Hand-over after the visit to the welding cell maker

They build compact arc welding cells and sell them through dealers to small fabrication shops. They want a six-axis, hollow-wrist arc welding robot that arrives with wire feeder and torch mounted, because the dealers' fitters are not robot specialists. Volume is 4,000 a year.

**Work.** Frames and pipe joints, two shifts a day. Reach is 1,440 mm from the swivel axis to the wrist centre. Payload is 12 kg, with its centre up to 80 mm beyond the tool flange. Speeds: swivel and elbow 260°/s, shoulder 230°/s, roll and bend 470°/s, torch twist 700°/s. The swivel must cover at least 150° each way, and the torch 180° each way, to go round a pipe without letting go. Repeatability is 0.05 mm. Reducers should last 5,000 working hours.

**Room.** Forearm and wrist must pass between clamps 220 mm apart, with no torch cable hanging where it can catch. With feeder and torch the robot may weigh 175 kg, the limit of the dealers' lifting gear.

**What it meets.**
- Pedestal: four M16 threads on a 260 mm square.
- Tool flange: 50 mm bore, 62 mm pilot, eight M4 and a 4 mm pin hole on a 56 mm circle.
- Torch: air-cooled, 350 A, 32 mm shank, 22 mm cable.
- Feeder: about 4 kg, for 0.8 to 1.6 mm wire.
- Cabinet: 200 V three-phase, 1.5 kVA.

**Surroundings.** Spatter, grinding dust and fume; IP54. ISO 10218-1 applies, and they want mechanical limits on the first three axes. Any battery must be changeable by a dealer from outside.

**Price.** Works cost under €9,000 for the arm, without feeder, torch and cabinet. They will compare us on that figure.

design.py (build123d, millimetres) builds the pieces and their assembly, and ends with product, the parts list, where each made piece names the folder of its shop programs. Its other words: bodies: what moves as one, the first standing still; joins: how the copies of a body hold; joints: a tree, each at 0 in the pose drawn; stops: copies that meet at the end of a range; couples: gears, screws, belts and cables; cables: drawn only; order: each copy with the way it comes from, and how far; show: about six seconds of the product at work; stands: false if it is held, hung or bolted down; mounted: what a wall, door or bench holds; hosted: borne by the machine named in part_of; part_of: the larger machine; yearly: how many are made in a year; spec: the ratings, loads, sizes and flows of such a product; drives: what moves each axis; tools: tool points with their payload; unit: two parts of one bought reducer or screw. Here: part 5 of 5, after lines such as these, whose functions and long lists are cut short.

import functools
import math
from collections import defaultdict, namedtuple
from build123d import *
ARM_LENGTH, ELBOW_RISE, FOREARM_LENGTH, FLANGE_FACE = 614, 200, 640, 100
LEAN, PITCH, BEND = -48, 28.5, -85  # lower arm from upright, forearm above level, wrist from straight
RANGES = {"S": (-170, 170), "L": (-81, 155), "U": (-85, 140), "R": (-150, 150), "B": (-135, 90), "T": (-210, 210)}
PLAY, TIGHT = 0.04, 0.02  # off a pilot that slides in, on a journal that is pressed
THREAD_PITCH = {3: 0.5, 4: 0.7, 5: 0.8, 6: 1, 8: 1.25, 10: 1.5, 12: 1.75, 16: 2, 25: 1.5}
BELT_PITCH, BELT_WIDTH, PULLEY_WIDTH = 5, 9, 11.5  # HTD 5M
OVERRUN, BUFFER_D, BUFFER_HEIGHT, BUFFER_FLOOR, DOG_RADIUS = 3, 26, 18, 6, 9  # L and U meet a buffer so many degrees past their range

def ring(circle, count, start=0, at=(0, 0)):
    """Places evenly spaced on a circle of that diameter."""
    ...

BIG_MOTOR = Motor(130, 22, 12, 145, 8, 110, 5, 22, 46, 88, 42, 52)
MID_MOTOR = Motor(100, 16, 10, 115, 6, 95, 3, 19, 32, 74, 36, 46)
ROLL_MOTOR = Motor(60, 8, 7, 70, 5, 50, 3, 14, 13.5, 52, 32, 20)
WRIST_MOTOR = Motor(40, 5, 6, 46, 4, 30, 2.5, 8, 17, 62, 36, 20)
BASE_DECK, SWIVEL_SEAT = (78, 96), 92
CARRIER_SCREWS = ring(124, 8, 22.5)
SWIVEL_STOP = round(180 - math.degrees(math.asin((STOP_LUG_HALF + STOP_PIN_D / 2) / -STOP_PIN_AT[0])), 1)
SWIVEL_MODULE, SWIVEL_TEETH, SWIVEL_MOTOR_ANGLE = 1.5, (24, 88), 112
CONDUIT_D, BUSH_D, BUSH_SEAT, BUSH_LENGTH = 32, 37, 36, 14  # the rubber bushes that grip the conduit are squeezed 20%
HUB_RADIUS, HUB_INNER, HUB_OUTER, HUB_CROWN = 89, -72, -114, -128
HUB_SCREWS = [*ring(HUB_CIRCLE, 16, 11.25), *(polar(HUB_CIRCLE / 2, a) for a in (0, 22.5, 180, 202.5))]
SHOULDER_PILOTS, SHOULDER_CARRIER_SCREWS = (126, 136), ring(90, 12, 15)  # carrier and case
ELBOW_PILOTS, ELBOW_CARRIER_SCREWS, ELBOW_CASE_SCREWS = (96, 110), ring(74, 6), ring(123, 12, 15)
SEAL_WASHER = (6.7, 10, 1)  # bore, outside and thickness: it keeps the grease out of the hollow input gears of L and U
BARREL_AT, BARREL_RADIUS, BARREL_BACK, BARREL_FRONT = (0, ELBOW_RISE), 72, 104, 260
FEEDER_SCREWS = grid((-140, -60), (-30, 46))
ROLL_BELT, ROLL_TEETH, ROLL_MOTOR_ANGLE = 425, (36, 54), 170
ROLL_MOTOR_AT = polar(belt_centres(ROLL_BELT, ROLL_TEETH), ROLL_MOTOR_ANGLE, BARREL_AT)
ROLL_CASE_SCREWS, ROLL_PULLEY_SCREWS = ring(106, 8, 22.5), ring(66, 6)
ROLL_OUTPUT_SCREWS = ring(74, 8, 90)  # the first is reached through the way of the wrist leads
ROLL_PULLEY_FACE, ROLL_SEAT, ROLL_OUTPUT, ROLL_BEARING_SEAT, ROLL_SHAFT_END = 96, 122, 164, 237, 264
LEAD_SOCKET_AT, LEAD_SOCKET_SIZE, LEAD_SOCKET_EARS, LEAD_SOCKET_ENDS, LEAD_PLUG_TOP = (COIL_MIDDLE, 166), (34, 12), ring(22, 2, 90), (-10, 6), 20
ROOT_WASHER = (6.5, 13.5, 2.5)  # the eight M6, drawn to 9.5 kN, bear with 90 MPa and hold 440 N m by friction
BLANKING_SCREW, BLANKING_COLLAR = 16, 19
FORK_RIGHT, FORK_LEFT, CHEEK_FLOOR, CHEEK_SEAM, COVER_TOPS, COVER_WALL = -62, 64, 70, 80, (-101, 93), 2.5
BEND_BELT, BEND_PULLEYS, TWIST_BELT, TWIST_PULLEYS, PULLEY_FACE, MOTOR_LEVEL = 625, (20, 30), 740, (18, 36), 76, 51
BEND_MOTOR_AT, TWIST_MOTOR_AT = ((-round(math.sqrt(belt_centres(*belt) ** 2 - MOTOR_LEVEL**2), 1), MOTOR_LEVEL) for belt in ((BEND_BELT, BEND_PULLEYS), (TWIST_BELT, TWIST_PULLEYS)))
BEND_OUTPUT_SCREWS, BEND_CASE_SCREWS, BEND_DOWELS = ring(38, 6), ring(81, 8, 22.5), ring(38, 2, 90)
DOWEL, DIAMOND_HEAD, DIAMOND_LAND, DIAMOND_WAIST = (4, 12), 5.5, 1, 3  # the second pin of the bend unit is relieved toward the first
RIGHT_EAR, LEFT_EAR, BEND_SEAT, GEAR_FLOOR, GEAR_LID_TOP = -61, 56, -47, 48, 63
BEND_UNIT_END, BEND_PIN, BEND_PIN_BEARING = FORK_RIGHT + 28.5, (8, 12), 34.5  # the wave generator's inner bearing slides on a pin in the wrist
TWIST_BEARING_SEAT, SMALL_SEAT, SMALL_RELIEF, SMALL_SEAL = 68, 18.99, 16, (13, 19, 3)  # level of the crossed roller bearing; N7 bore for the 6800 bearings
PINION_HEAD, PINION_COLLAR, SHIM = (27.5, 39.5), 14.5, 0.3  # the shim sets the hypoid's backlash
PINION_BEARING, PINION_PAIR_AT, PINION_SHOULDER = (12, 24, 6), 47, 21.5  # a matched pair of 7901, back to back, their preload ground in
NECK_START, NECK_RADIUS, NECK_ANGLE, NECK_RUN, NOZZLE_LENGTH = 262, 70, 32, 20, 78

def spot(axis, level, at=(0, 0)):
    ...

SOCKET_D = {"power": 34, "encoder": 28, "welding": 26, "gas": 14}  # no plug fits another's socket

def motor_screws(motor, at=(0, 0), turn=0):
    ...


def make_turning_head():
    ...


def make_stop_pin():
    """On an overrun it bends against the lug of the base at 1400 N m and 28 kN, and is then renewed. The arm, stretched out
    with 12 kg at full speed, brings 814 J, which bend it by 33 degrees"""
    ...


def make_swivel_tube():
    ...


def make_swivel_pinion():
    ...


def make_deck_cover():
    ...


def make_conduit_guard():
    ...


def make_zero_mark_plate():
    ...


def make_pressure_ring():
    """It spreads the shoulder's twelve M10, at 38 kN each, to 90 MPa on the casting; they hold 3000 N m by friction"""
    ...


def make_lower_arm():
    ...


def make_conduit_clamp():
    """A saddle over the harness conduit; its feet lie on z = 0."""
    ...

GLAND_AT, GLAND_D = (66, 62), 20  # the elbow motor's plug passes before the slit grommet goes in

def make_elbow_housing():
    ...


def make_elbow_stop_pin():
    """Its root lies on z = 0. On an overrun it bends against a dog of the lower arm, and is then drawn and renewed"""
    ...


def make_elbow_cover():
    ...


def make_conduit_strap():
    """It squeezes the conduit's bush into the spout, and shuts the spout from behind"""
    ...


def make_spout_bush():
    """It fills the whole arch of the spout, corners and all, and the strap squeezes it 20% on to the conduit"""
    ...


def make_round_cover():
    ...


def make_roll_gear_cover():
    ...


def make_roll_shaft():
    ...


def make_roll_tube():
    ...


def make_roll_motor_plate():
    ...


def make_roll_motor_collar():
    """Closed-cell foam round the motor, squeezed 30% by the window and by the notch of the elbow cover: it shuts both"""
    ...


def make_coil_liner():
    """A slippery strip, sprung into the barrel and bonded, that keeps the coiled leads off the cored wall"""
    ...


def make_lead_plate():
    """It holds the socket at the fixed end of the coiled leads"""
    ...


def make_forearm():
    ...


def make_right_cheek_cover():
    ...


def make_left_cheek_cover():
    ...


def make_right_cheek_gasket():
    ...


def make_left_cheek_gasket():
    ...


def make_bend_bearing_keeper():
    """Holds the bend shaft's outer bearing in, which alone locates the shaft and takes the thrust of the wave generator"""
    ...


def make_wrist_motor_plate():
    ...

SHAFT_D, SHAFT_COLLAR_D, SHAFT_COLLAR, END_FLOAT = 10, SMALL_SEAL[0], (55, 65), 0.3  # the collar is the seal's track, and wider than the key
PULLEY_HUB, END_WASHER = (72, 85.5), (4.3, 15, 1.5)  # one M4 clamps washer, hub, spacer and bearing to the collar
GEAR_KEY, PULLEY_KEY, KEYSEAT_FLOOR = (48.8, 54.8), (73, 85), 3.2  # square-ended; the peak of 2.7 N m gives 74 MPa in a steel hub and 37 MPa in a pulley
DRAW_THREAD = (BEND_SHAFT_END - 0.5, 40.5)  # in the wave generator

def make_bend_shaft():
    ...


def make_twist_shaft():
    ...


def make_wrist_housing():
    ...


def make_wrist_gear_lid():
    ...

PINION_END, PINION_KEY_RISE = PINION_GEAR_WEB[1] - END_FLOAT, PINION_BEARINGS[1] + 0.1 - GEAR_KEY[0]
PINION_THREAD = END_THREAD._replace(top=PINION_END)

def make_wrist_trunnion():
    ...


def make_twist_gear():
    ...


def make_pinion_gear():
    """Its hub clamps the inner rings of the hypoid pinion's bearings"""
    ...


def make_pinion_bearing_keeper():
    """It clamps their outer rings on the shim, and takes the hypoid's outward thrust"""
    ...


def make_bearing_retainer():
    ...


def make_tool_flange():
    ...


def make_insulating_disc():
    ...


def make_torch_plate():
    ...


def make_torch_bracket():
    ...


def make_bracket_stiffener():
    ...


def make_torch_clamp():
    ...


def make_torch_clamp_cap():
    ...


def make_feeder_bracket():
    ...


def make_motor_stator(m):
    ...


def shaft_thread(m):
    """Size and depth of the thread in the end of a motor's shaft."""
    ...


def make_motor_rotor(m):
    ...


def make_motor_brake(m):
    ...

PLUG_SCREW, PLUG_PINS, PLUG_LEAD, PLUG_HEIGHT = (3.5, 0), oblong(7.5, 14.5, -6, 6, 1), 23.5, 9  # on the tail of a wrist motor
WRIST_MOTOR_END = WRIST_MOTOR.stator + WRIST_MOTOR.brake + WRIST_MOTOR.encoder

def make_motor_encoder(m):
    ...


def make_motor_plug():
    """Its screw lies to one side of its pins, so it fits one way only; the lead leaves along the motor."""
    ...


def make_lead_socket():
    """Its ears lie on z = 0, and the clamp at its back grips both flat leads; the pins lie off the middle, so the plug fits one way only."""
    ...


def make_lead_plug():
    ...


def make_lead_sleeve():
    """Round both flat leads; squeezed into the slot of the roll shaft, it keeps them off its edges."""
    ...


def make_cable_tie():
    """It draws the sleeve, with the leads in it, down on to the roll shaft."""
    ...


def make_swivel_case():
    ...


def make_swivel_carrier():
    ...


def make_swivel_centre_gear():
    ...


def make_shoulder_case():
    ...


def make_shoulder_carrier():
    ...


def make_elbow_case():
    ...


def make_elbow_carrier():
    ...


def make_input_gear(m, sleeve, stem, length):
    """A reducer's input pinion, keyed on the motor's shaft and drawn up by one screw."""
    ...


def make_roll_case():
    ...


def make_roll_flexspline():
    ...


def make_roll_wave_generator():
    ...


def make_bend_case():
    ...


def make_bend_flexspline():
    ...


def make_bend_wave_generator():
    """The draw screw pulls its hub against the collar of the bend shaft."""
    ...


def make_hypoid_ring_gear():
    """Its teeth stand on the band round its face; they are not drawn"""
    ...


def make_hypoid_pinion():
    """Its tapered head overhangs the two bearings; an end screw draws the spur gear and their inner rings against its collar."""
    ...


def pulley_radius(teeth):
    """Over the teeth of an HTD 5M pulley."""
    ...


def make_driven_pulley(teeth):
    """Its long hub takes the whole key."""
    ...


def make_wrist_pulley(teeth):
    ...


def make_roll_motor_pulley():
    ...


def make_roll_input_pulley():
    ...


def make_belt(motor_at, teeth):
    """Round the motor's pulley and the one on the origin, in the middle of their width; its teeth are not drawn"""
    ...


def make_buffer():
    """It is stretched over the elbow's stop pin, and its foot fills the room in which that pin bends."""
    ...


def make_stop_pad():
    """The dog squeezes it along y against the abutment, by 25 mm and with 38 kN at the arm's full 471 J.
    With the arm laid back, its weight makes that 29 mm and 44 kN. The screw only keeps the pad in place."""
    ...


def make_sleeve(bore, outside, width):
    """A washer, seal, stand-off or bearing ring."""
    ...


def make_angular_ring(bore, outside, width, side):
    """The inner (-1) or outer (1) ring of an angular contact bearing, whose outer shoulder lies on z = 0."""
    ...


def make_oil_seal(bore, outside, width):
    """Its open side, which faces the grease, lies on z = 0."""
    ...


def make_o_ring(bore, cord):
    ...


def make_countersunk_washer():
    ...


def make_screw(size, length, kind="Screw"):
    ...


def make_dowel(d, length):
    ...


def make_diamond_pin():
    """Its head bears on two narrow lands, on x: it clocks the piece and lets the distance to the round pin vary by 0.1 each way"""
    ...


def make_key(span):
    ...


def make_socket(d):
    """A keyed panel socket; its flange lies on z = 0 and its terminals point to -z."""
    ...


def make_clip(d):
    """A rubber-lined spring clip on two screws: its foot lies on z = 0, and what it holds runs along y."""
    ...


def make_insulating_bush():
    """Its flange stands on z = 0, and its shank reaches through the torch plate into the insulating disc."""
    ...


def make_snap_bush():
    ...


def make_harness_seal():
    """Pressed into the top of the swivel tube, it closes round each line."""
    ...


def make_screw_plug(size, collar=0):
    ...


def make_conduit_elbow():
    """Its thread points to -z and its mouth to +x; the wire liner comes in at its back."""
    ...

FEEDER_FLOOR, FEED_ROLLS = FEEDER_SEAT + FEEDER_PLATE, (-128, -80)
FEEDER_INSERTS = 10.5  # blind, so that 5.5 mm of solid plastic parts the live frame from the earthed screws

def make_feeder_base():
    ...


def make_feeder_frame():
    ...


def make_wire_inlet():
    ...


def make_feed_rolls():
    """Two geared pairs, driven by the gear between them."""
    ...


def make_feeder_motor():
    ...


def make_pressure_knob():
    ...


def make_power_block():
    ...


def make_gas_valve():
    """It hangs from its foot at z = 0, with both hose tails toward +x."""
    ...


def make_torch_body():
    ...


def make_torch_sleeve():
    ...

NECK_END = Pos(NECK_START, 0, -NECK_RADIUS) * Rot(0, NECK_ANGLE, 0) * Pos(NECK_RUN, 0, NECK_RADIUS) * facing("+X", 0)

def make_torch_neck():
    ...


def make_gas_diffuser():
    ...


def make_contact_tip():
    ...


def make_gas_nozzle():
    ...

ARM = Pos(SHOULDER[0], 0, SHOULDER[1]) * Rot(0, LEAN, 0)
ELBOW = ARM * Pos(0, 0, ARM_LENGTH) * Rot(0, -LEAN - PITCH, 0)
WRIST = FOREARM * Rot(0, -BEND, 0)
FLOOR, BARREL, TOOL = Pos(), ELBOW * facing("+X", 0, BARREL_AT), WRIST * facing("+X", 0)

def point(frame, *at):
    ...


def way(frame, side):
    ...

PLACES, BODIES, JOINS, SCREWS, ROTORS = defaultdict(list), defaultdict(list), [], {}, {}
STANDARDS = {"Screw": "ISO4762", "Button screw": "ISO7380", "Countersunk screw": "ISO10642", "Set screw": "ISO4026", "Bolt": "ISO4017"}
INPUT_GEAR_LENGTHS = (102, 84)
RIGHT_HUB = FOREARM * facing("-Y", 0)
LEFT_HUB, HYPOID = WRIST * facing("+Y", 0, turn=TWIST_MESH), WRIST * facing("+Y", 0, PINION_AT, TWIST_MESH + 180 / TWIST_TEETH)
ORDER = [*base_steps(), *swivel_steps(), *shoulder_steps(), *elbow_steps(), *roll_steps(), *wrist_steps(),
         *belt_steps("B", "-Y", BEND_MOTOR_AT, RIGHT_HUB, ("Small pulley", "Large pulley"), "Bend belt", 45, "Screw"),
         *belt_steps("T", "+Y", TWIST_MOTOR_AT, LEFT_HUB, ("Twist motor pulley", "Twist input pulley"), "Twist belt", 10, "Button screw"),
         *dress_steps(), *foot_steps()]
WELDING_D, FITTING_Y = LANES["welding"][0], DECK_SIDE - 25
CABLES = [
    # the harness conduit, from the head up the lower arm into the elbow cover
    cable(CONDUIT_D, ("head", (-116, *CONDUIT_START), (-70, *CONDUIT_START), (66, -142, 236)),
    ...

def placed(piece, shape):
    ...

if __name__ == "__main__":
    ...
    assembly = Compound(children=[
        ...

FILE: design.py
        *placed("Welding socket", make_socket(SOCKET_D["welding"])),  # Welding socket
        *placed("Gas coupling", make_socket(SOCKET_D["gas"])),  # Gas coupling
        *placed("O-ring 36x2", make_o_ring(36, 2)),  # O-ring 36x2
        *placed("O-ring 30x2", make_o_ring(30, 2)),  # O-ring 30x2
        *placed("O-ring 28x2", make_o_ring(28, 2)),  # O-ring 28x2
        *placed("O-ring 16x2", make_o_ring(16, 2)),  # O-ring 16x2
        *placed("Foot pin", make_dowel(12, 28)),  # Foot pin
        *placed("Swivel reducer case", make_swivel_case()),  # Swivel reducer case
        *placed("Swivel reducer carrier", make_swivel_carrier()),  # Swivel reducer carrier
        *placed("Swivel centre gear", make_swivel_centre_gear()),  # Swivel centre gear
        *placed("O-ring 176x2", make_o_ring(176, 2)),  # O-ring 176x2
        *placed("Turning head", make_turning_head()),  # Turning head
        *placed("Stop pin", make_stop_pin()),  # Stop pin
        *placed("Swivel tube", make_swivel_tube()),  # Swivel tube
        *placed("Snap bush", make_snap_bush()),  # Snap bush
        *placed("Harness seal", make_harness_seal()),  # Harness seal

        *placed("Grease plug", make_screw_plug(8)),  # Grease plug
        *placed("O-ring 90x2", make_o_ring(90, 2)),  # O-ring 90x2
        *placed("Middle motor stator", make_motor_stator(MID_MOTOR)),  # Middle motor stator
        *placed("Middle motor rotor", make_motor_rotor(MID_MOTOR)),  # Middle motor rotor
        *placed("Middle motor brake", make_motor_brake(MID_MOTOR)),  # Middle motor brake
        *placed("Middle motor encoder", make_motor_encoder(MID_MOTOR)),  # Middle motor encoder
        *placed("Swivel pinion", make_swivel_pinion()),  # Swivel pinion
        *placed("Conduit bush", make_sleeve(CONDUIT_D, BUSH_D, BUSH_LENGTH)),  # Conduit bush
        *placed("Deck cover", make_deck_cover()),  # Deck cover
        *placed("Washer M16", make_sleeve(17, 30, 3)),  # Washer M16
        *placed("Hose clip", make_clip(WELDING_D)),  # Hose clip
        *placed("Conduit elbow", make_conduit_elbow()),  # Conduit elbow
        *placed("Conduit guard", make_conduit_guard()),  # Conduit guard
        *placed("Zero mark plate", make_zero_mark_plate()),  # Zero mark plate
        *placed("Sealing ring", make_sleeve(8.2, 13.9, 1)),  # Sealing ring
        *placed("Oil seal 35x50", make_oil_seal(35, 50, 7)),  # Oil seal 35x50
        *placed("O-ring 46x2", make_o_ring(46, 2)),  # O-ring 46x2
        *placed("Shoulder reducer carrier", make_shoulder_carrier()),  # Shoulder reducer carrier
        *placed("Shoulder reducer case", make_shoulder_case()),  # Shoulder reducer case
        *placed("Pressure ring", make_pressure_ring()),  # Pressure ring
        *placed("Stop pad", make_stop_pad()),  # Stop pad
        *placed("Elbow stop pin", make_elbow_stop_pin()),  # Elbow stop pin
        *placed("Stop buffer", make_buffer()),  # Stop buffer
        *placed("Large motor stator", make_motor_stator(BIG_MOTOR)),  # Large motor stator
        *placed("Large motor rotor", make_motor_rotor(BIG_MOTOR)),  # Large motor rotor
        *placed("Large motor brake", make_motor_brake(BIG_MOTOR)),  # Large motor brake
        *placed("Large motor encoder", make_motor_encoder(BIG_MOTOR)),  # Large motor encoder
        *placed("Shoulder input gear", make_input_gear(BIG_MOTOR, 35, 20, INPUT_GEAR_LENGTHS[0])),  # Shoulder input gear
        *placed("Seal washer", make_sleeve(*SEAL_WASHER)),  # Seal washer
        *placed("O-ring 132x2", make_o_ring(132, 2)),  # O-ring 132x2
        *placed("Lower arm", make_lower_arm()),  # Lower arm
        *placed("O-ring 50x2", make_o_ring(50, 2)),  # O-ring 50x2
        *placed("Elbow reducer case", make_elbow_case()),  # Elbow reducer case
        *placed("Elbow reducer carrier", make_elbow_carrier()),  # Elbow reducer carrier
        *placed("O-ring 106x2", make_o_ring(106, 2)),  # O-ring 106x2
        *placed("Elbow housing", make_elbow_housing()),  # Elbow housing
        *placed("Oil seal 30x42", make_oil_seal(30, 42, 7)),  # Oil seal 30x42
        *placed("Elbow input gear", make_input_gear(MID_MOTOR, 30, 16, INPUT_GEAR_LENGTHS[1])),  # Elbow input gear
        *placed("Round cover", make_round_cover()),  # Round cover
        *placed("Grommet", make_sleeve(9, GLAND_D + 0.1, 13)),  # Grommet
        *placed("Roll reducer case", make_roll_case()),  # Roll reducer case
        *placed("Roll flexspline", make_roll_flexspline()),  # Roll flexspline
        *placed("Roll wave generator", make_roll_wave_generator()),  # Roll wave generator
        *placed("Roll shaft", make_roll_shaft()),  # Roll shaft
        *placed("Roll tube", make_roll_tube()),  # Roll tube
        *placed("Coil liner", make_coil_liner()),  # Coil liner
        *placed("Lead sleeve", make_lead_sleeve()),  # Lead sleeve
        *placed("Cable tie", make_cable_tie()),  # Cable tie
        *placed("Lead plate", make_lead_plate()),  # Lead plate
        *placed("Lead socket", make_lead_socket()),  # Lead socket
        *placed("Lead plug", make_lead_plug()),  # Lead plug
        *placed("Bearing 6818 outer ring", make_sleeve(102.6, 115, 13)),  # Bearing 6818 outer ring
        *placed("Bearing 6818 inner ring", make_sleeve(90, 102.5, 13)),  # Bearing 6818 inner ring
        *placed("Oil seal 90x115", make_oil_seal(90, 115, 9)),  # Oil seal 90x115
        *placed("Roll motor stator", make_motor_stator(ROLL_MOTOR)),  # Roll motor stator
        *placed("Roll motor rotor", make_motor_rotor(ROLL_MOTOR)),  # Roll motor rotor
        *placed("Roll motor brake", make_motor_brake(ROLL_MOTOR)),  # Roll motor brake
        *placed("Roll motor encoder", make_motor_encoder(ROLL_MOTOR)),  # Roll motor encoder
        *placed("Roll motor plate", make_roll_motor_plate()),  # Roll motor plate
        *placed("Roll motor collar", make_roll_motor_collar()),  # Roll motor collar
        *placed("Roll input pulley", make_roll_input_pulley()),  # Roll input pulley
        *placed("Roll motor pulley", make_roll_motor_pulley()),  # Roll motor pulley
        *placed("Roll belt", make_belt((ROLL_MOTOR_AT[0], ROLL_MOTOR_AT[1] - ELBOW_RISE), ROLL_TEETH)),  # Roll belt
        *placed("Large washer M5", make_sleeve(5.3, 20, 1.5)),  # Large washer M5
        *placed("Roll gear cover", make_roll_gear_cover()),  # Roll gear cover
        *placed("Oil seal 54x68", make_oil_seal(54, 68, 7)),  # Oil seal 54x68
        *placed("Forearm", make_forearm()),  # Forearm
        *placed("Root washer", make_sleeve(*ROOT_WASHER)),  # Root washer
        *placed("Blanking screw", make_screw_plug(BLANKING_SCREW, BLANKING_COLLAR)),  # Blanking screw
        *placed("Bearing retainer", make_bearing_retainer()),  # Bearing retainer
        *placed("Oil seal 75x90", make_oil_seal(75, 90, 8)),  # Oil seal 75x90
        *placed("Tool flange", make_tool_flange()),  # Tool flange
        *placed("Crossed roller outer ring", make_sleeve(85.06, 100, 13)),  # Crossed roller outer ring
        *placed("Crossed roller inner ring", make_sleeve(70, 85, 13)),  # Crossed roller inner ring
        *placed("Hypoid ring gear", make_hypoid_ring_gear()),  # Hypoid ring gear
        *placed("Oil seal 55x63", make_oil_seal(55, 63, 5)),  # Oil seal 55x63
        *placed("Oil seal 13x19", make_oil_seal(*SMALL_SEAL)),  # Oil seal 13x19
        *placed("Hypoid pinion", make_hypoid_pinion()),  # Hypoid pinion
        *placed("Pinion bearing outer ring", make_angular_ring(*PINION_BEARING, 1)),  # Pinion bearing outer ring
        *placed("Pinion bearing inner ring", make_angular_ring(*PINION_BEARING, -1)),  # Pinion bearing inner ring
        *placed("Pinion bearing keeper", make_pinion_bearing_keeper()),  # Pinion bearing keeper
        *placed("Pinion gear", make_pinion_gear()),  # Pinion gear
        *placed("Inner shim", make_sleeve(PINION_SHOULDER, PINION_BEARING[1], SHIM)),  # Inner shim
        *placed("Countersunk washer", make_countersunk_washer()),  # Countersunk washer
        *placed("Spacer ring", make_sleeve(SHAFT_D, 12.6, PULLEY_HUB[0] - CHEEK_FLOOR)),  # Spacer ring
        *placed("Key", make_key(GEAR_KEY)),  # Key
        *placed("Pulley key", make_key(PULLEY_KEY)),  # Pulley key
        *placed("Wrist housing", make_wrist_housing()),  # Wrist housing
        *placed("Twist gear", make_twist_gear()),  # Twist gear
        *placed("Large washer M4", make_sleeve(*END_WASHER)),  # Large washer M4
        *placed("Bearing 688 outer ring", make_sleeve(10.7, 16, 5)),  # Bearing 688 outer ring
        *placed("Bearing 688 inner ring", make_sleeve(8, 10.6, 5)),  # Bearing 688 inner ring
        *placed("Bearing 6800 outer ring", make_sleeve(13, 19, 5)),  # Bearing 6800 outer ring
        *placed("Bearing 6800 inner ring", make_sleeve(10, 12.9, 5)),  # Bearing 6800 inner ring
        *placed("Bearing pin", make_dowel(*BEND_PIN)),  # Bearing pin
        *placed("Dowel", make_dowel(*DOWEL)),  # Dowel
        *placed("Diamond pin", make_diamond_pin()),  # Diamond pin
        *placed("Small dowel", make_dowel(3, 10)),  # Small dowel
        *placed("Wrist gear lid", make_wrist_gear_lid()),  # Wrist gear lid
        *placed("Bend reducer case", make_bend_case()),  # Bend reducer case
        *placed("Bend flexspline", make_bend_flexspline()),  # Bend flexspline
        *placed("Bend wave generator", make_bend_wave_generator()),  # Bend wave generator
        *placed("Bend shaft", make_bend_shaft()),  # Bend shaft
        *placed("Bend bearing keeper", make_bend_bearing_keeper()),  # Bend bearing keeper
        *placed("Twist shaft", make_twist_shaft()),  # Twist shaft
        *placed("Bearing 6809 outer ring", make_sleeve(51.6, 58, 7)),  # Bearing 6809 outer ring
        *placed("Bearing 6809 inner ring", make_sleeve(45, 51.5, 7)),  # Bearing 6809 inner ring
        *placed("Wrist trunnion", make_wrist_trunnion()),  # Wrist trunnion
        *placed("Wrist motor stator", make_motor_stator(WRIST_MOTOR)),  # Wrist motor stator
        *placed("Wrist motor rotor", make_motor_rotor(WRIST_MOTOR)),  # Wrist motor rotor
        *placed("Wrist motor brake", make_motor_brake(WRIST_MOTOR)),  # Wrist motor brake
        *placed("Wrist motor encoder", make_motor_encoder(WRIST_MOTOR)),  # Wrist motor encoder
        *placed("Wrist motor plate", make_wrist_motor_plate()),  # Wrist motor plate
        *placed("Motor plug", make_motor_plug()),  # Motor plug
        *placed("Small pulley", make_wrist_pulley(BEND_PULLEYS[0])),  # Small pulley
        *placed("Large pulley", make_driven_pulley(BEND_PULLEYS[1])),  # Large pulley
        *placed("Twist motor pulley", make_wrist_pulley(TWIST_PULLEYS[0])),  # Twist motor pulley
        *placed("Twist input pulley", make_driven_pulley(TWIST_PULLEYS[1])),  # Twist input pulley
        *placed("Bend belt", make_belt(BEND_MOTOR_AT, BEND_PULLEYS)),  # Bend belt
        *placed("Twist belt", make_belt(TWIST_MOTOR_AT, TWIST_PULLEYS)),  # Twist belt
        *placed("Feeder base", make_feeder_base()),  # Feeder base
        *placed("Feeder frame", make_feeder_frame()),  # Feeder frame
        *placed("Feeder motor", make_feeder_motor()),  # Feeder motor
        *placed("Pressure knob", make_pressure_knob()),  # Pressure knob
        *placed("Feed rolls", make_feed_rolls()),  # Feed rolls
        *placed("Power block", make_power_block()),  # Power block
        *placed("Torch body", make_torch_body()),  # Torch body
        *placed("Torch sleeve", make_torch_sleeve()),  # Torch sleeve
        *placed("Torch neck", make_torch_neck()),  # Torch neck
        *placed("Gas diffuser", make_gas_diffuser()),  # Gas diffuser
        *placed("Contact tip", make_contact_tip()),  # Contact tip
        *placed("Gas nozzle", make_gas_nozzle()),  # Gas nozzle
        *placed("Right cheek gasket", make_right_cheek_gasket()),  # Right cheek gasket
        *placed("Right cheek cover", make_right_cheek_cover()),  # Right cheek cover
        *placed("Left cheek gasket", make_left_cheek_gasket()),  # Left cheek gasket
        *placed("Left cheek cover", make_left_cheek_cover()),  # Left cheek cover
        *placed("Elbow cover", make_elbow_cover()),  # Elbow cover
        *placed("Spout bush", make_spout_bush()),  # Spout bush
        *placed("Conduit strap", make_conduit_strap()),  # Conduit strap
        *placed("Conduit clamp", make_conduit_clamp()),  # Conduit clamp
        *placed("Conduit clip", make_clip(CONDUIT_D)),  # Conduit clip
        *placed("Feeder bracket", make_feeder_bracket()),  # Feeder bracket
        *placed("Gas valve", make_gas_valve()),  # Gas valve
        *placed("Wire inlet", make_wire_inlet()),  # Wire inlet
        *placed("Insulating disc", make_insulating_disc()),  # Insulating disc
        *placed("Insulating bush", make_insulating_bush()),  # Insulating bush
        *placed("Small washer M4", make_sleeve(4.3, 8, 0.5)),  # Small washer M4
        *placed("Ceramic dowel", make_dowel(4 + TIGHT / 2, 12)),  # Ceramic dowel
        *placed("Torch plate", make_torch_plate()),  # Torch plate
        *placed("Torch bracket", make_torch_bracket()),  # Torch bracket
        *placed("Bracket stiffener", make_bracket_stiffener()),  # Bracket stiffener
        *placed("Torch clamp", make_torch_clamp()),  # Torch clamp
        *placed("Torch clamp cap", make_torch_clamp_cap()),  # Torch clamp cap
        *placed("Bolt M16x20", make_screw(16, 20, "Bolt")),  # Bolt M16x20
        *placed("Button screw M3x6", make_screw(3, 6, "Button screw")),  # Button screw M3x6
        *placed("Button screw M3x8", make_screw(3, 8, "Button screw")),  # Button screw M3x8
        *placed("Button screw M4x6", make_screw(4, 6, "Button screw")),  # Button screw M4x6
        *placed("Button screw M4x8", make_screw(4, 8, "Button screw")),  # Button screw M4x8
        *placed("Button screw M4x10", make_screw(4, 10, "Button screw")),  # Button screw M4x10
        *placed("Button screw M5x10", make_screw(5, 10, "Button screw")),  # Button screw M5x10
        *placed("Countersunk screw M4x10", make_screw(4, 10, "Countersunk screw")),  # Countersunk screw M4x10
        *placed("Screw M3x6", make_screw(3, 6)),  # Screw M3x6
        *placed("Screw M3x10", make_screw(3, 10)),  # Screw M3x10
        *placed("Screw M3x12", make_screw(3, 12)),  # Screw M3x12
        *placed("Screw M3x16", make_screw(3, 16)),  # Screw M3x16
        *placed("Screw M4x8", make_screw(4, 8)),  # Screw M4x8
        *placed("Screw M4x10", make_screw(4, 10)),  # Screw M4x10
        *placed("Screw M4x12", make_screw(4, 12)),  # Screw M4x12
        *placed("Screw M4x14", make_screw(4, 14)),  # Screw M4x14
        *placed("Screw M4x16", make_screw(4, 16)),  # Screw M4x16
        *placed("Screw M4x20", make_screw(4, 20)),  # Screw M4x20
        *placed("Screw M4x45", make_screw(4, 45)),  # Screw M4x45
        *placed("Screw M5x12", make_screw(5, 12)),  # Screw M5x12
        *placed("Screw M5x16", make_screw(5, 16)),  # Screw M5x16
        *placed("Screw M5x20", make_screw(5, 20)),  # Screw M5x20
        *placed("Screw M5x25", make_screw(5, 25)),  # Screw M5x25
        *placed("Screw M5x35", make_screw(5, 35)),  # Screw M5x35
        *placed("Screw M6x12", make_screw(6, 12)),  # Screw M6x12
        *placed("Screw M6x14", make_screw(6, 14)),  # Screw M6x14
        *placed("Screw M6x20", make_screw(6, 20)),  # Screw M6x20
        *placed("Screw M6x30", make_screw(6, 30)),  # Screw M6x30
        *placed("Screw M6x65", make_screw(6, 65)),  # Screw M6x65
        *placed("Screw M6x70", make_screw(6, 70)),  # Screw M6x70
        *placed("Screw M8x10", make_screw(8, 10)),  # Screw M8x10
        *placed("Screw M8x20", make_screw(8, 20)),  # Screw M8x20
        *placed("Screw M8x30", make_screw(8, 30)),  # Screw M8x30
        *placed("Screw M8x60", make_screw(8, 60)),  # Screw M8x60
        *placed("Screw M10x35", make_screw(10, 35)),  # Screw M10x35
        *placed("Screw M10x50", make_screw(10, 50)),  # Screw M10x50
        *placed("Screw M10x55", make_screw(10, 55)),  # Screw M10x55
        *placed("Screw M12x30", make_screw(12, 30)),  # Screw M12x30
        *placed("Screw M16x25", make_screw(16, 25)),  # Screw M16x25
        *placed("Set screw M4x6", make_screw(4, 6, "Set screw")),  # Set screw M4x6
    ])


# ================================================================ the product
BLUE, BLACK = "#0a68cc paint", "black paint"


def made(material, finish, *names, **more):
    return {name: {"folder": name.lower().replace(" ", "_"), "material": material, "finish": finish, **more} for name in names}


def threads(size, axis, start, end, places=((0, 0),), male=False):
    return {"threads": [{"male": male, "d": size, "pitch": THREAD_PITCH[size], "from": list(spot(axis, start, at)), "to": list(spot(axis, end, at))} for at in places]}


def bought(name, *parts):
    """The parts of one bought unit: (piece, grams, finish, material, further words)."""
    return {piece: {"bought": name, "grams": grams, "finish": finish, "material": material, **(more[0] if more else {})} for piece, grams, finish, material, *more in parts}


def servo(size, m, rating, grams):
    return bought(f"AC servo motor 200 V {rating}, 6000 rpm, with shaft seal, 24 V holding brake and absolute encoder",
                  (f"{size} motor stator", grams[0], BLACK, "steel", threads(m.bolt, "Z", 0, m.plate, motor_screws(m)) if m.flange < 100 else {}),
                  (f"{size} motor rotor", grams[1], "steel", "steel", threads(shaft_thread(m)[0], "Z", -m.reach, shaft_thread(m)[1] - m.reach) if m is not WRIST_MOTOR else {}),
                  (f"{size} motor brake", grams[2], BLACK, "steel"),
                  (f"{size} motor encoder", grams[3], "black plastic", "PBT-GF30", threads(3, "Z", WRIST_MOTOR_END, WRIST_MOTOR_END - 5, [PLUG_SCREW]) if m is WRIST_MOTOR else {}))


def wrist_pulley(piece, teeth, grams):
    set_screw = threads(4, "X", -pulley_radius(teeth), -2, [(0, PULLEY_WIDTH / 2)])
    return bought(f"flanged pulley HTD {teeth}-5M-9, bore 8 with keyway", (piece, grams, "aluminium", "aluminium", set_screw))


def hinge(name, on, moves, frame, side, posed=None):
    limits = {} if posed is None else {"range": [limit - posed for limit in RANGES[name]]}
    return {"name": name, "type": "hinge", "on": on, "moves": moves, "at": point(frame, 0, 0, 0), "axis": way(frame, side), **limits}


def buffered(name, posed, *copies):
    return [{"joint": name, "at": limit + past - posed, "between": ["Lower arm-1", buffer]} for limit, past, buffer in zip(RANGES[name], (-OVERRUN, OVERRUN), copies)]


def drive(axis, rated, peak, speed, **more):
    return {"joint": axis, "by": ROTORS[axis][2], "rated": rated, "peak": peak, "speed": speed, "brake": True, **more}


def go(pose, seconds, **more):
    return {"move": dict(zip("SLURBT", pose)), "seconds": seconds, **more}


# A fillet weld round an upright pipe of 140 mm, 900 mm out and 450 mm up, with the torch held at 45 degrees
APPROACH, RETREAT = (36, 54, -3, -20, 11, -120), (4, 54, -3, 20, 11, 120)
SEAM = [(37, 59, -9, -23, 18, -120), (33, 70, 6, -10, 14, -80), (27, 77, 16, -3, 13, -40), (20, 79, 20, 0, 13, 0),
        (13, 77, 16, 3, 13, 40), (7, 70, 6, 10, 14, 80), (3, 59, -9, 23, 18, 120)]
STEEL = ("steel", "steel")
PAINTED_OVER = ("Screw M6x30", "Screw M8x60", "Screw M8x10", "Screw M6x12", "Screw M4x8", "Screw M4x10", "Screw M4x12", "Screw M4x14")
product = {
    "name": "Six-axis hollow-wrist arc welding robot, 1440 mm reach",
    "yearly": 4000,
    "pieces": {
        **made("cast iron", BLUE, "Base"),
        **made("ductile iron", BLUE, "Lower arm"),
        **made("aluminium A356", BLUE, "Turning head", "Elbow housing", "Forearm", "Wrist housing"),
        **made("aluminium A380", BLUE, "Elbow cover", "Roll gear cover", "Right cheek cover", "Left cheek cover"),
        **made("mild steel S235", BLUE, "Connector plate", "Battery cover", "Deck cover", "Conduit guard", "Conduit clamp", "Conduit strap"),
        **made("mild steel S235", "zinc steel", "Base floor", "Harness bracket", "Feeder bracket", "Roll motor plate", "Lead plate", "Wrist motor plate", "Zero mark plate",
               "Bend bearing keeper", "Bracket stiffener"),
        **made("structural steel S355", "zinc steel", "Pressure ring", "Pinion bearing keeper"),
        **made("foam", "black rubber", "Roll motor collar"),
        **made("rubber NBR", "black rubber", "Panel gasket", "Battery cover gasket", "Right cheek gasket", "Left cheek gasket", "Spout bush"),
        **made("aluminium 5052-H32", BLUE, "Round cover"),
        **made("aluminium 6061-T6", BLUE, "Wrist gear lid", "Bearing retainer"),
        **made("aluminium 6061-T6", "aluminium", "Torch plate", "Torch bracket", "Torch clamp", "Torch clamp cap"),
        **made("case-hardening steel 16MnCr5", "steel", "Swivel pinion", "Twist gear", "Pinion gear"),  # under 10 m/s at top speed; flanks hobbed and hardened but not ground
        **made("steel C45", "steel", "Swivel tube", "Roll tube", "Roll shaft", "Bend shaft", "Twist shaft", "Wrist trunnion", "Tool flange"),
        **made("alloy steel 42CrMo4", "steel", "Stop pin"),
        **made("alloy steel 42CrMo4", BLUE, "Elbow stop pin"),
        **made("phenolic laminate", "black plastic", "Insulating disc"),
        **made("PET", "white plastic", "Coil liner", flexible=True),
        **made("FR4", "green plastic", "Battery board"),
        **servo("Large", BIG_MOTOR, "1.5 kW, 7.2 N m", (5600, 1900, 1500, 300)),
        **servo("Middle", MID_MOTOR, "1 kW, 3.2 N m", (3200, 1000, 900, 200)),
        **servo("Roll", ROLL_MOTOR, "200 W, 0.64 N m", (700, 250, 380, 70)),
        **servo("Wrist", WRIST_MOTOR, "150 W, 0.48 N m", (420, 130, 210, 40)),
        **bought("hollow cycloidal reducer, size 50C, 32:1, with main bearings and centre gear", ("Swivel reducer case", 6200, *STEEL),
                 ("Swivel reducer carrier", 7000, *STEEL, threads(12, "Z", SWIVEL_SEAT, 113, CARRIER_SCREWS)), ("Swivel centre gear", 1400, *STEEL)),
        **bought("cycloidal reducer, size UA25, flange 165, 121:1, with main bearings and input gear", ("Shoulder reducer case", 2800, BLUE, "steel", threads(8, "Y", HUB_INNER, -54, HUB_SCREWS)),
                 ("Shoulder reducer carrier", 5000, *STEEL, threads(10, "Y", -48, -69, SHOULDER_CARRIER_SCREWS)), ("Shoulder input gear", 340, *STEEL)),
        **bought("cycloidal reducer, size 25N, 108:1, with main bearings and input gear", ("Elbow reducer case", 1500, BLUE, "steel"),
                 ("Elbow reducer carrier", 2400, *STEEL, threads(10, "Y", -50, -30, ELBOW_CARRIER_SCREWS)), ("Elbow input gear", 180, *STEEL)),
        **bought("large-bore strain wave reducer, FBS type, size 32, bore 55.1, 50:1, with crossed roller bearing, shaft seals and grease ports", ("Roll reducer case", 950, *STEEL),
                 ("Roll flexspline", 520, *STEEL, threads(5, "Z", ROLL_OUTPUT, ROLL_OUTPUT - 10, ROLL_OUTPUT_SCREWS)),
                 ("Roll wave generator", 700, *STEEL, threads(3, "Z", ROLL_PULLEY_FACE, ROLL_PULLEY_FACE + 9, ROLL_PULLEY_SCREWS))),
        **bought("strain wave reducer, size 20, full-length hat type 90 x 28.5, 50:1, with crossed roller bearing", ("Bend reducer case", 410, *STEEL),
                 ("Bend flexspline", 165, *STEEL, threads(4, "Y", FORK_RIGHT, -54, BEND_OUTPUT_SCREWS)), ("Bend wave generator", 130, *STEEL, threads(4, "Z", *DRAW_THREAD))),
        **bought("high-ratio hypoid reducer set, 25:1, ring 82, offset 20, lapped pair", ("Hypoid ring gear", 330, *STEEL), ("Hypoid pinion", 23, *STEEL, threads(PINION_THREAD.size, "Z", PINION_END, PINION_END - PINION_THREAD.depth))),
        **bought("sealed ball bearing 6818, 90 x 115 x 13", ("Bearing 6818 outer ring", 150, *STEEL), ("Bearing 6818 inner ring", 130, *STEEL)),
        **bought("sealed ball bearing 6809, 45 x 58 x 7", ("Bearing 6809 outer ring", 22, *STEEL), ("Bearing 6809 inner ring", 18, *STEEL)),
        **bought("crossed roller bearing RB7013, 70 x 100 x 13", ("Crossed roller outer ring", 190, *STEEL), ("Crossed roller inner ring", 160, *STEEL)),
        **bought("angular contact ball bearing 7901A5, 12 x 24 x 6, of a matched DB pair with light preload", ("Pinion bearing outer ring", 6, *STEEL), ("Pinion bearing inner ring", 5, *STEEL)),
        **{f"Bearing {size} {side} ring": {"bought": f"BEARING {size}"} for size in (688, 6800) for side in ("outer", "inner")},
        **bought(f"toothed belt HTD {ROLL_BELT}-5M-9", ("Roll belt", 14, "black rubber", "rubber CR")),
        **bought(f"toothed belt HTD {BEND_BELT}-5M-9", ("Bend belt", 20, "black rubber", "rubber CR")),
        **bought(f"toothed belt HTD {TWIST_BELT}-5M-9", ("Twist belt", 24, "black rubber", "rubber CR")),
        **bought(f"flanged pulley HTD {ROLL_TEETH[0]}-5M-9, bore 14 with keyway", ("Roll motor pulley", 68, "aluminium", "aluminium")),
        **bought(f"pulley HTD {ROLL_TEETH[1]}-5M-9, bore 59 with six screw holes", ("Roll input pulley", 70, "aluminium", "aluminium")),
        **wrist_pulley("Small pulley", BEND_PULLEYS[0], 19), **wrist_pulley("Twist motor pulley", TWIST_PULLEYS[0], 15),
        **bought(f"flanged pulley HTD {BEND_PULLEYS[1]}-5M-9 with hub, bore 10 with keyway", ("Large pulley", 47, "aluminium", "aluminium")),
        **bought(f"flanged pulley HTD {TWIST_PULLEYS[1]}-5M-9 with hub, bore 10 with keyway", ("Twist input pulley", 70, "aluminium", "aluminium")),
        **{name: {"bought": f"radial shaft seal {name.split()[-1]}", "material": "rubber NBR", "finish": "black rubber"} for name in PLACES if name.startswith("Oil seal")},
        **{name: {"bought": f"ORING {name.split()[-1]}", "material": "rubber NBR"} for name in PLACES if name.startswith("O-ring")},
        **{name: {"bought": f"{STANDARDS[kind]} M{size}x{length}", "finish": BLUE if name in PAINTED_OVER else "blackened steel", **({"hosted": True} if kind == "Bolt" else {})} for name, (size, length, kind) in SCREWS.items()},
        "Washer M16": {"bought": "ISO7089 M16", "finish": "blackened steel"}, "Dowel": {"bought": "ISO2338 4x12"}, "Stand-off": {"bought": "STANDOFF M3x10"},
        **bought("large washer 5.3 x 20 x 1.5", ("Large washer M5", 3, *STEEL)),
        **bought("large washer 4.3 x 15 x 1.5", ("Large washer M4", 1.9, *STEEL)),
        **bought("small washer ISO 7092, 4.3 x 8 x 0.5", ("Small washer M4", 0.14, *STEEL)),
        **bought("insulating shoulder bush for M4, 4.2 x 5.6 x 7.5, flange 10 x 1.5", ("Insulating bush", 0.3, "black plastic", "phenolic laminate")),
        **bought("hardened diamond locating pin, shank 4 m6, head 3.96, 12 long", ("Diamond pin", 1, *STEEL)),
        **bought("zirconia dowel pin 4 m6 x 12", ("Ceramic dowel", 0.9, "white plastic", "ceramic")),
        "Small dowel": {"bought": "ISO2338 3x10"}, "Foot pin": {"bought": "ISO2338 12x28"}, "Bearing pin": {"bought": "ISO2338 8x12"},
        **bought("stepped buffer bush 26 x 41 for a 16 mm pin, foot 32, polyurethane 90 Shore A", ("Stop buffer", 24, "#0a68cc plastic", "TPE")),
        **bought("block buffer 50 x 34 x 18 for M6, polyurethane 70 Shore D", ("Stop pad", 35, "#0a68cc plastic", "TPE")),
        **bought("hexagon socket blanking screw M16 with collar and sealing coat", ("Blanking screw", 12, BLUE, "steel", threads(BLANKING_SCREW, "Z", -2, -8, male=True))),
        **bought("hexagon socket blanking screw M10 with sealing coat", ("Inlet screw", 4, BLUE, "steel", threads(10, "Z", 0, -8, male=True))),
        **bought("hardened wedge-locking washer M6, wide, 6.5 x 13.5 x 2.5", ("Root washer", 2, *STEEL)),
        **bought("slit multi-hole cable sealing insert for a 50 mm bore", ("Harness seal", 28, "black rubber", "rubber NBR")),
        **bought("keyed angled motor plug, 12 poles, 250 V 6 A", ("Motor plug", 6, "black plastic", "PBT-GF30")),
        **bought("keyed panel socket, 24 poles, 250 V 6 A, with a clamp for flat cable", ("Lead socket", 9, "black plastic", "PBT-GF30", threads(3, "Z", LEAD_SOCKET_ENDS[1], LEAD_SOCKET_ENDS[1] - 8))),
        **bought("keyed cable plug, 24 poles, 250 V 6 A", ("Lead plug", 9, "black plastic", "PBT-GF30")),
        **bought("rubber cable sleeve 12 x 2, 50 long", ("Lead sleeve", 7, "black rubber", "rubber CR")),
        **bought("cable tie 4.8 x 250", ("Cable tie", 1.6, "black plastic", "PA6")),
        **bought("ground spacer ring 10 x 12.6 x 2", ("Spacer ring", 0.7, *STEEL)),
        **bought("shim ring for a bearing's outer ring, 21.5 x 24 x 0.3", ("Inner shim", 0.2, *STEEL)),
        **bought("hardened countersunk shaft end washer for M4, 15 x 2", ("Countersunk washer", 2.2, *STEEL)),
        **bought("copper sealing ring DIN 7603 A 8 x 14", ("Sealing ring", 0.9, "copper", "copper")),
        **bought("steel seal washer for M6 with a bonded NBR lip, 6.7 x 10 x 1", ("Seal washer", 0.25, *STEEL)),
        **bought("hexagon socket grease plug M8 with sealing coat", ("Grease plug", 2.5, BLUE, "steel", threads(8, "Z", 0, -8, male=True))),
        **bought("slit rubber clamp bush for conduit size 29", ("Conduit bush", 5, "black rubber", "rubber NBR")),
        **bought("nylon cable bush for a 50 mm bore", ("Snap bush", 6, "black plastic", "PA6")),
        **bought("earth ring lug M5, 4 mm2, with toothed washer", ("Earth lug", 3, "copper", "copper")),
        **bought("parallel key DIN 6885 B 3 x 3 x 6", ("Key", 0.4, *STEEL)),
        **bought("parallel key DIN 6885 B 3 x 3 x 12", ("Pulley key", 0.8, *STEEL)),
        **bought("slit cable grommet for a 20 mm hole", ("Grommet", 4, "black rubber", "rubber NBR")),
        **bought("keyed panel socket, shell 34, 42 poles, 500 V 13 A", ("Robot socket", 70, "aluminium", "aluminium")),
        **bought("keyed signal panel socket, shell 28, 32 poles, 60 V 3 A", ("Encoder socket", 50, "aluminium", "aluminium")),
        **bought("welding current panel socket 400 A with feeder control pins", ("Welding socket", 110, "black plastic", "brass")),
        **bought("gas hose panel coupling", ("Gas coupling", 40, "brass", "brass")),
        **bought("lithium encoder battery pack 3.6 V, primary cells with fuse", ("Battery pack", 70, "black plastic", "ABS", threads(4, "Z", 0, 9, ring(40, 2)))),
        **bought("swivel conduit elbow M25, size 29", ("Conduit elbow", 35, "black plastic", "PA6", threads(25, "Z", 0, -12, male=True))),
        **bought("rubber-lined cable clamp, spring clip 43", ("Harness clip", 40, "zinc steel", "spring steel")),
        **bought("rubber-lined cable clamp, spring clip 32", ("Conduit clip", 35, "zinc steel", "spring steel")),
        **bought("rubber-lined cable clamp, spring clip 17", ("Hose clip", 18, "zinc steel", "spring steel")),
        **bought("gas solenoid valve 24 V 6 W", ("Gas valve", 160, "black plastic", "brass")),
        **bought("quick coupling M10 for the liner", ("Wire inlet", 45, "brass", "brass", threads(10, "Z", 0, -11, male=True))),
        **bought("four-roll wire feeder with 24 V 90 W gear motor, for wire 0.8 to 1.6", ("Feeder base", 260, "black plastic", "PA6-GF30", threads(6, "Z", FEEDER_FLOOR, FEEDER_FLOOR + FEEDER_INSERTS, FEEDER_SCREWS)),
                 ("Feeder frame", 1450, "aluminium", "aluminium", threads(10, "X", -184, -170, [BARREL_AT])), ("Feeder motor", 1700, BLACK, "steel"), ("Pressure knob", 10, "black plastic", "PA6"),
                 ("Feed rolls", 520, *STEEL), ("Power block", 110, "brass", "brass")),
        **bought("air-cooled MIG robot torch 350 A", ("Torch body", 420, "black plastic", "brass"), ("Torch sleeve", 25, "#b5483a plastic", "phenolic laminate"),
                 ("Torch neck", 100, "black rubber", "copper"), ("Gas diffuser", 45, "brass", "brass"), ("Contact tip", 14, "copper", "copper"), ("Gas nozzle", 75, "chrome", "copper"))},
    "bodies": dict(BODIES),
    "joins": JOINS,

    # The ranges are the controller's. Behind them S meets its stop pin, L its pads and U the buffer on its stop pin
    "joints": [
        hinge("S", "base", "head", Pos(0, 0, 130), "+Z", 0), hinge("L", "head", "lower arm", ARM * Pos(0, -80, 0), "+Y", LEAN),
        hinge("U", "lower arm", "elbow", ELBOW, "-Y", LEAN + PITCH), hinge("R", "elbow", "forearm", BARREL * Pos(0, 0, ROLL_BEARING_SEAT), "+Z", 0),
        hinge("B", "forearm", "wrist", WRIST, "-Y", BEND), hinge("T", "wrist", "flange", TOOL * Pos(0, 0, TWIST_BEARING_SEAT), "+Z", 0),
        hinge("S input", "head", "S input", Pos(0, 0, 150), "+Z"), hinge("R input", "elbow", "R input", BARREL * Pos(0, 0, 110), "+Z"),
        hinge("B input", "forearm", "B input", RIGHT_HUB * Pos(0, 0, SHAFT_COLLAR[1]), "+Z"), hinge("T input", "wrist", "T input", LEFT_HUB * Pos(0, 0, SHAFT_COLLAR[1]), "+Z"),
        hinge("T pinion", "wrist", "T pinion", HYPOID * Pos(0, 0, GEAR_FLOOR - 5), "+Z"),
        *(hinge(f"{axis} rotor", body, f"{axis} rotor", place, "+Z") for axis, (body, place, _) in ROTORS.items())],
    "stops": [*({"joint": "S", "at": at, "between": ["Stop pin-1", "Base-1"]} for at in (-SWIVEL_STOP, SWIVEL_STOP)),
              *buffered("L", LEAN, "Stop pad-1", "Stop pad-2"), *buffered("U", LEAN + PITCH, "Stop buffer-1", "Stop buffer-1")],
    "couples": [
        {"follows": "S input", "drive": "S", "ratio": -32, "between": ["Swivel centre gear-1", "Swivel reducer carrier-1"], "unit": True},
        {"follows": "S rotor", "drive": "S input", "ratio": -SWIVEL_TEETH[1] / SWIVEL_TEETH[0], "between": ["Swivel pinion-1", "Swivel centre gear-1"]},
        {"follows": "L rotor", "drive": "L", "ratio": -120, "between": ["Shoulder input gear-1", "Shoulder reducer case-1"], "unit": True},
        {"follows": "U rotor", "drive": "U", "ratio": 108, "between": ["Elbow input gear-1", "Elbow reducer carrier-1"], "unit": True},
        {"follows": "R input", "drive": "R", "ratio": -50, "between": ["Roll wave generator-1", "Roll flexspline-1"], "unit": True},
        {"follows": "R rotor", "drive": "R input", "between": ["Roll motor pulley-1", "Roll input pulley-1"], "belt": "Roll belt-1"},
        {"follows": "B input", "drive": "B", "ratio": 51, "between": ["Bend wave generator-1", "Bend reducer case-1"], "unit": True},
        {"follows": "B rotor", "drive": "B input", "between": ["Small pulley-1", "Large pulley-1"], "belt": "Bend belt-1"},
        {"follows": "T pinion", "drive": "T", "ratio": 25, "between": ["Hypoid pinion-1", "Hypoid ring gear-1"], "unit": True},
        {"follows": "T input", "drive": "T pinion", "ratio": -1, "between": ["Twist gear-1", "Pinion gear-1"]},
        {"follows": "T rotor", "drive": "T input", "between": ["Twist motor pulley-1", "Twist input pulley-1"], "belt": "Twist belt-1"}],
    # Motor torque x ratio x efficiency, or the reducer's own rating where that is lower. A reducer is rated for its mean torque over 6000 hours:
    # L passes it only with the arm stretched out level, at under half of its peak
    "drives": [drive("S", 300, 900, 260), drive("L", 500, 1250, 230), drive("U", 245, 612, 260), drive("R", 33, 92, 470), drive("B", 27, 73, 470), drive("T", 13, 36, 700, **{"with": "B"})],
    "tools": [{"on": "Tool flange-1", "at": point(WRIST, FLANGE_FACE, 0, 0), "payload_kg": 12}],
    # Supply rails, all from the controller cabinet (1.5 kVA), which fuses them, through the power socket and the smaller encoder socket;
    # its two-channel stop circuit cuts the motors and the brakes:
    #   200 V three-phase from six amplifiers, peak 25 A to L and 17 A to S and U (two poles a phase), 6 A to R, B and T: each motor's lead
    #   protective earth: to the earth screw in the base, and in each motor's lead to its flange and so to its link
    #   24 V, 3 A from the brake relay to the six brakes: a pair in each motor's lead
    #   5 V, 1 A and serial data to the six encoders: screened pairs in each motor's lead
    #   3.6 V, under 1 mA from the battery pack through the battery board to the encoders, while the power is off
    # From the welding source through the welding socket and gas coupling, in the second conduit:
    #   350 A welding current in 70 mm2 to the feeder's power block and on through the torch cable; 24 V, 4 A to the feeder motor; 24 V, 0.25 A to the gas valve
    # The filler wire comes from the cell's drum into the conduit elbow and runs in its liner to the feeder; the wire itself is not drawn
    "cables": CABLES,
    "order": ORDER,
    "show": [go(APPROACH, 1.4), go(SEAM[0], 0.5), *(go(pose, 0.45, steady=True) for pose in SEAM[1:]), go(RETREAT, 0.4), go((0,) * 6, 1.4)],
    "stands": False, "mounted": ["Base-1"], "part_of": "welding cell with a steel pedestal",
    "spec": {"grams": 157000, "volts": 200, "watts": 1500, "ip": 54,
             "flows": [{"of": "shielding gas", "bar": 0.5, "in": point(TOOL, 0, 0, 121), "out": point(WRIST * NECK_END, 6, 0, NOZZLE_LENGTH - 4), "bore": 2}]}}
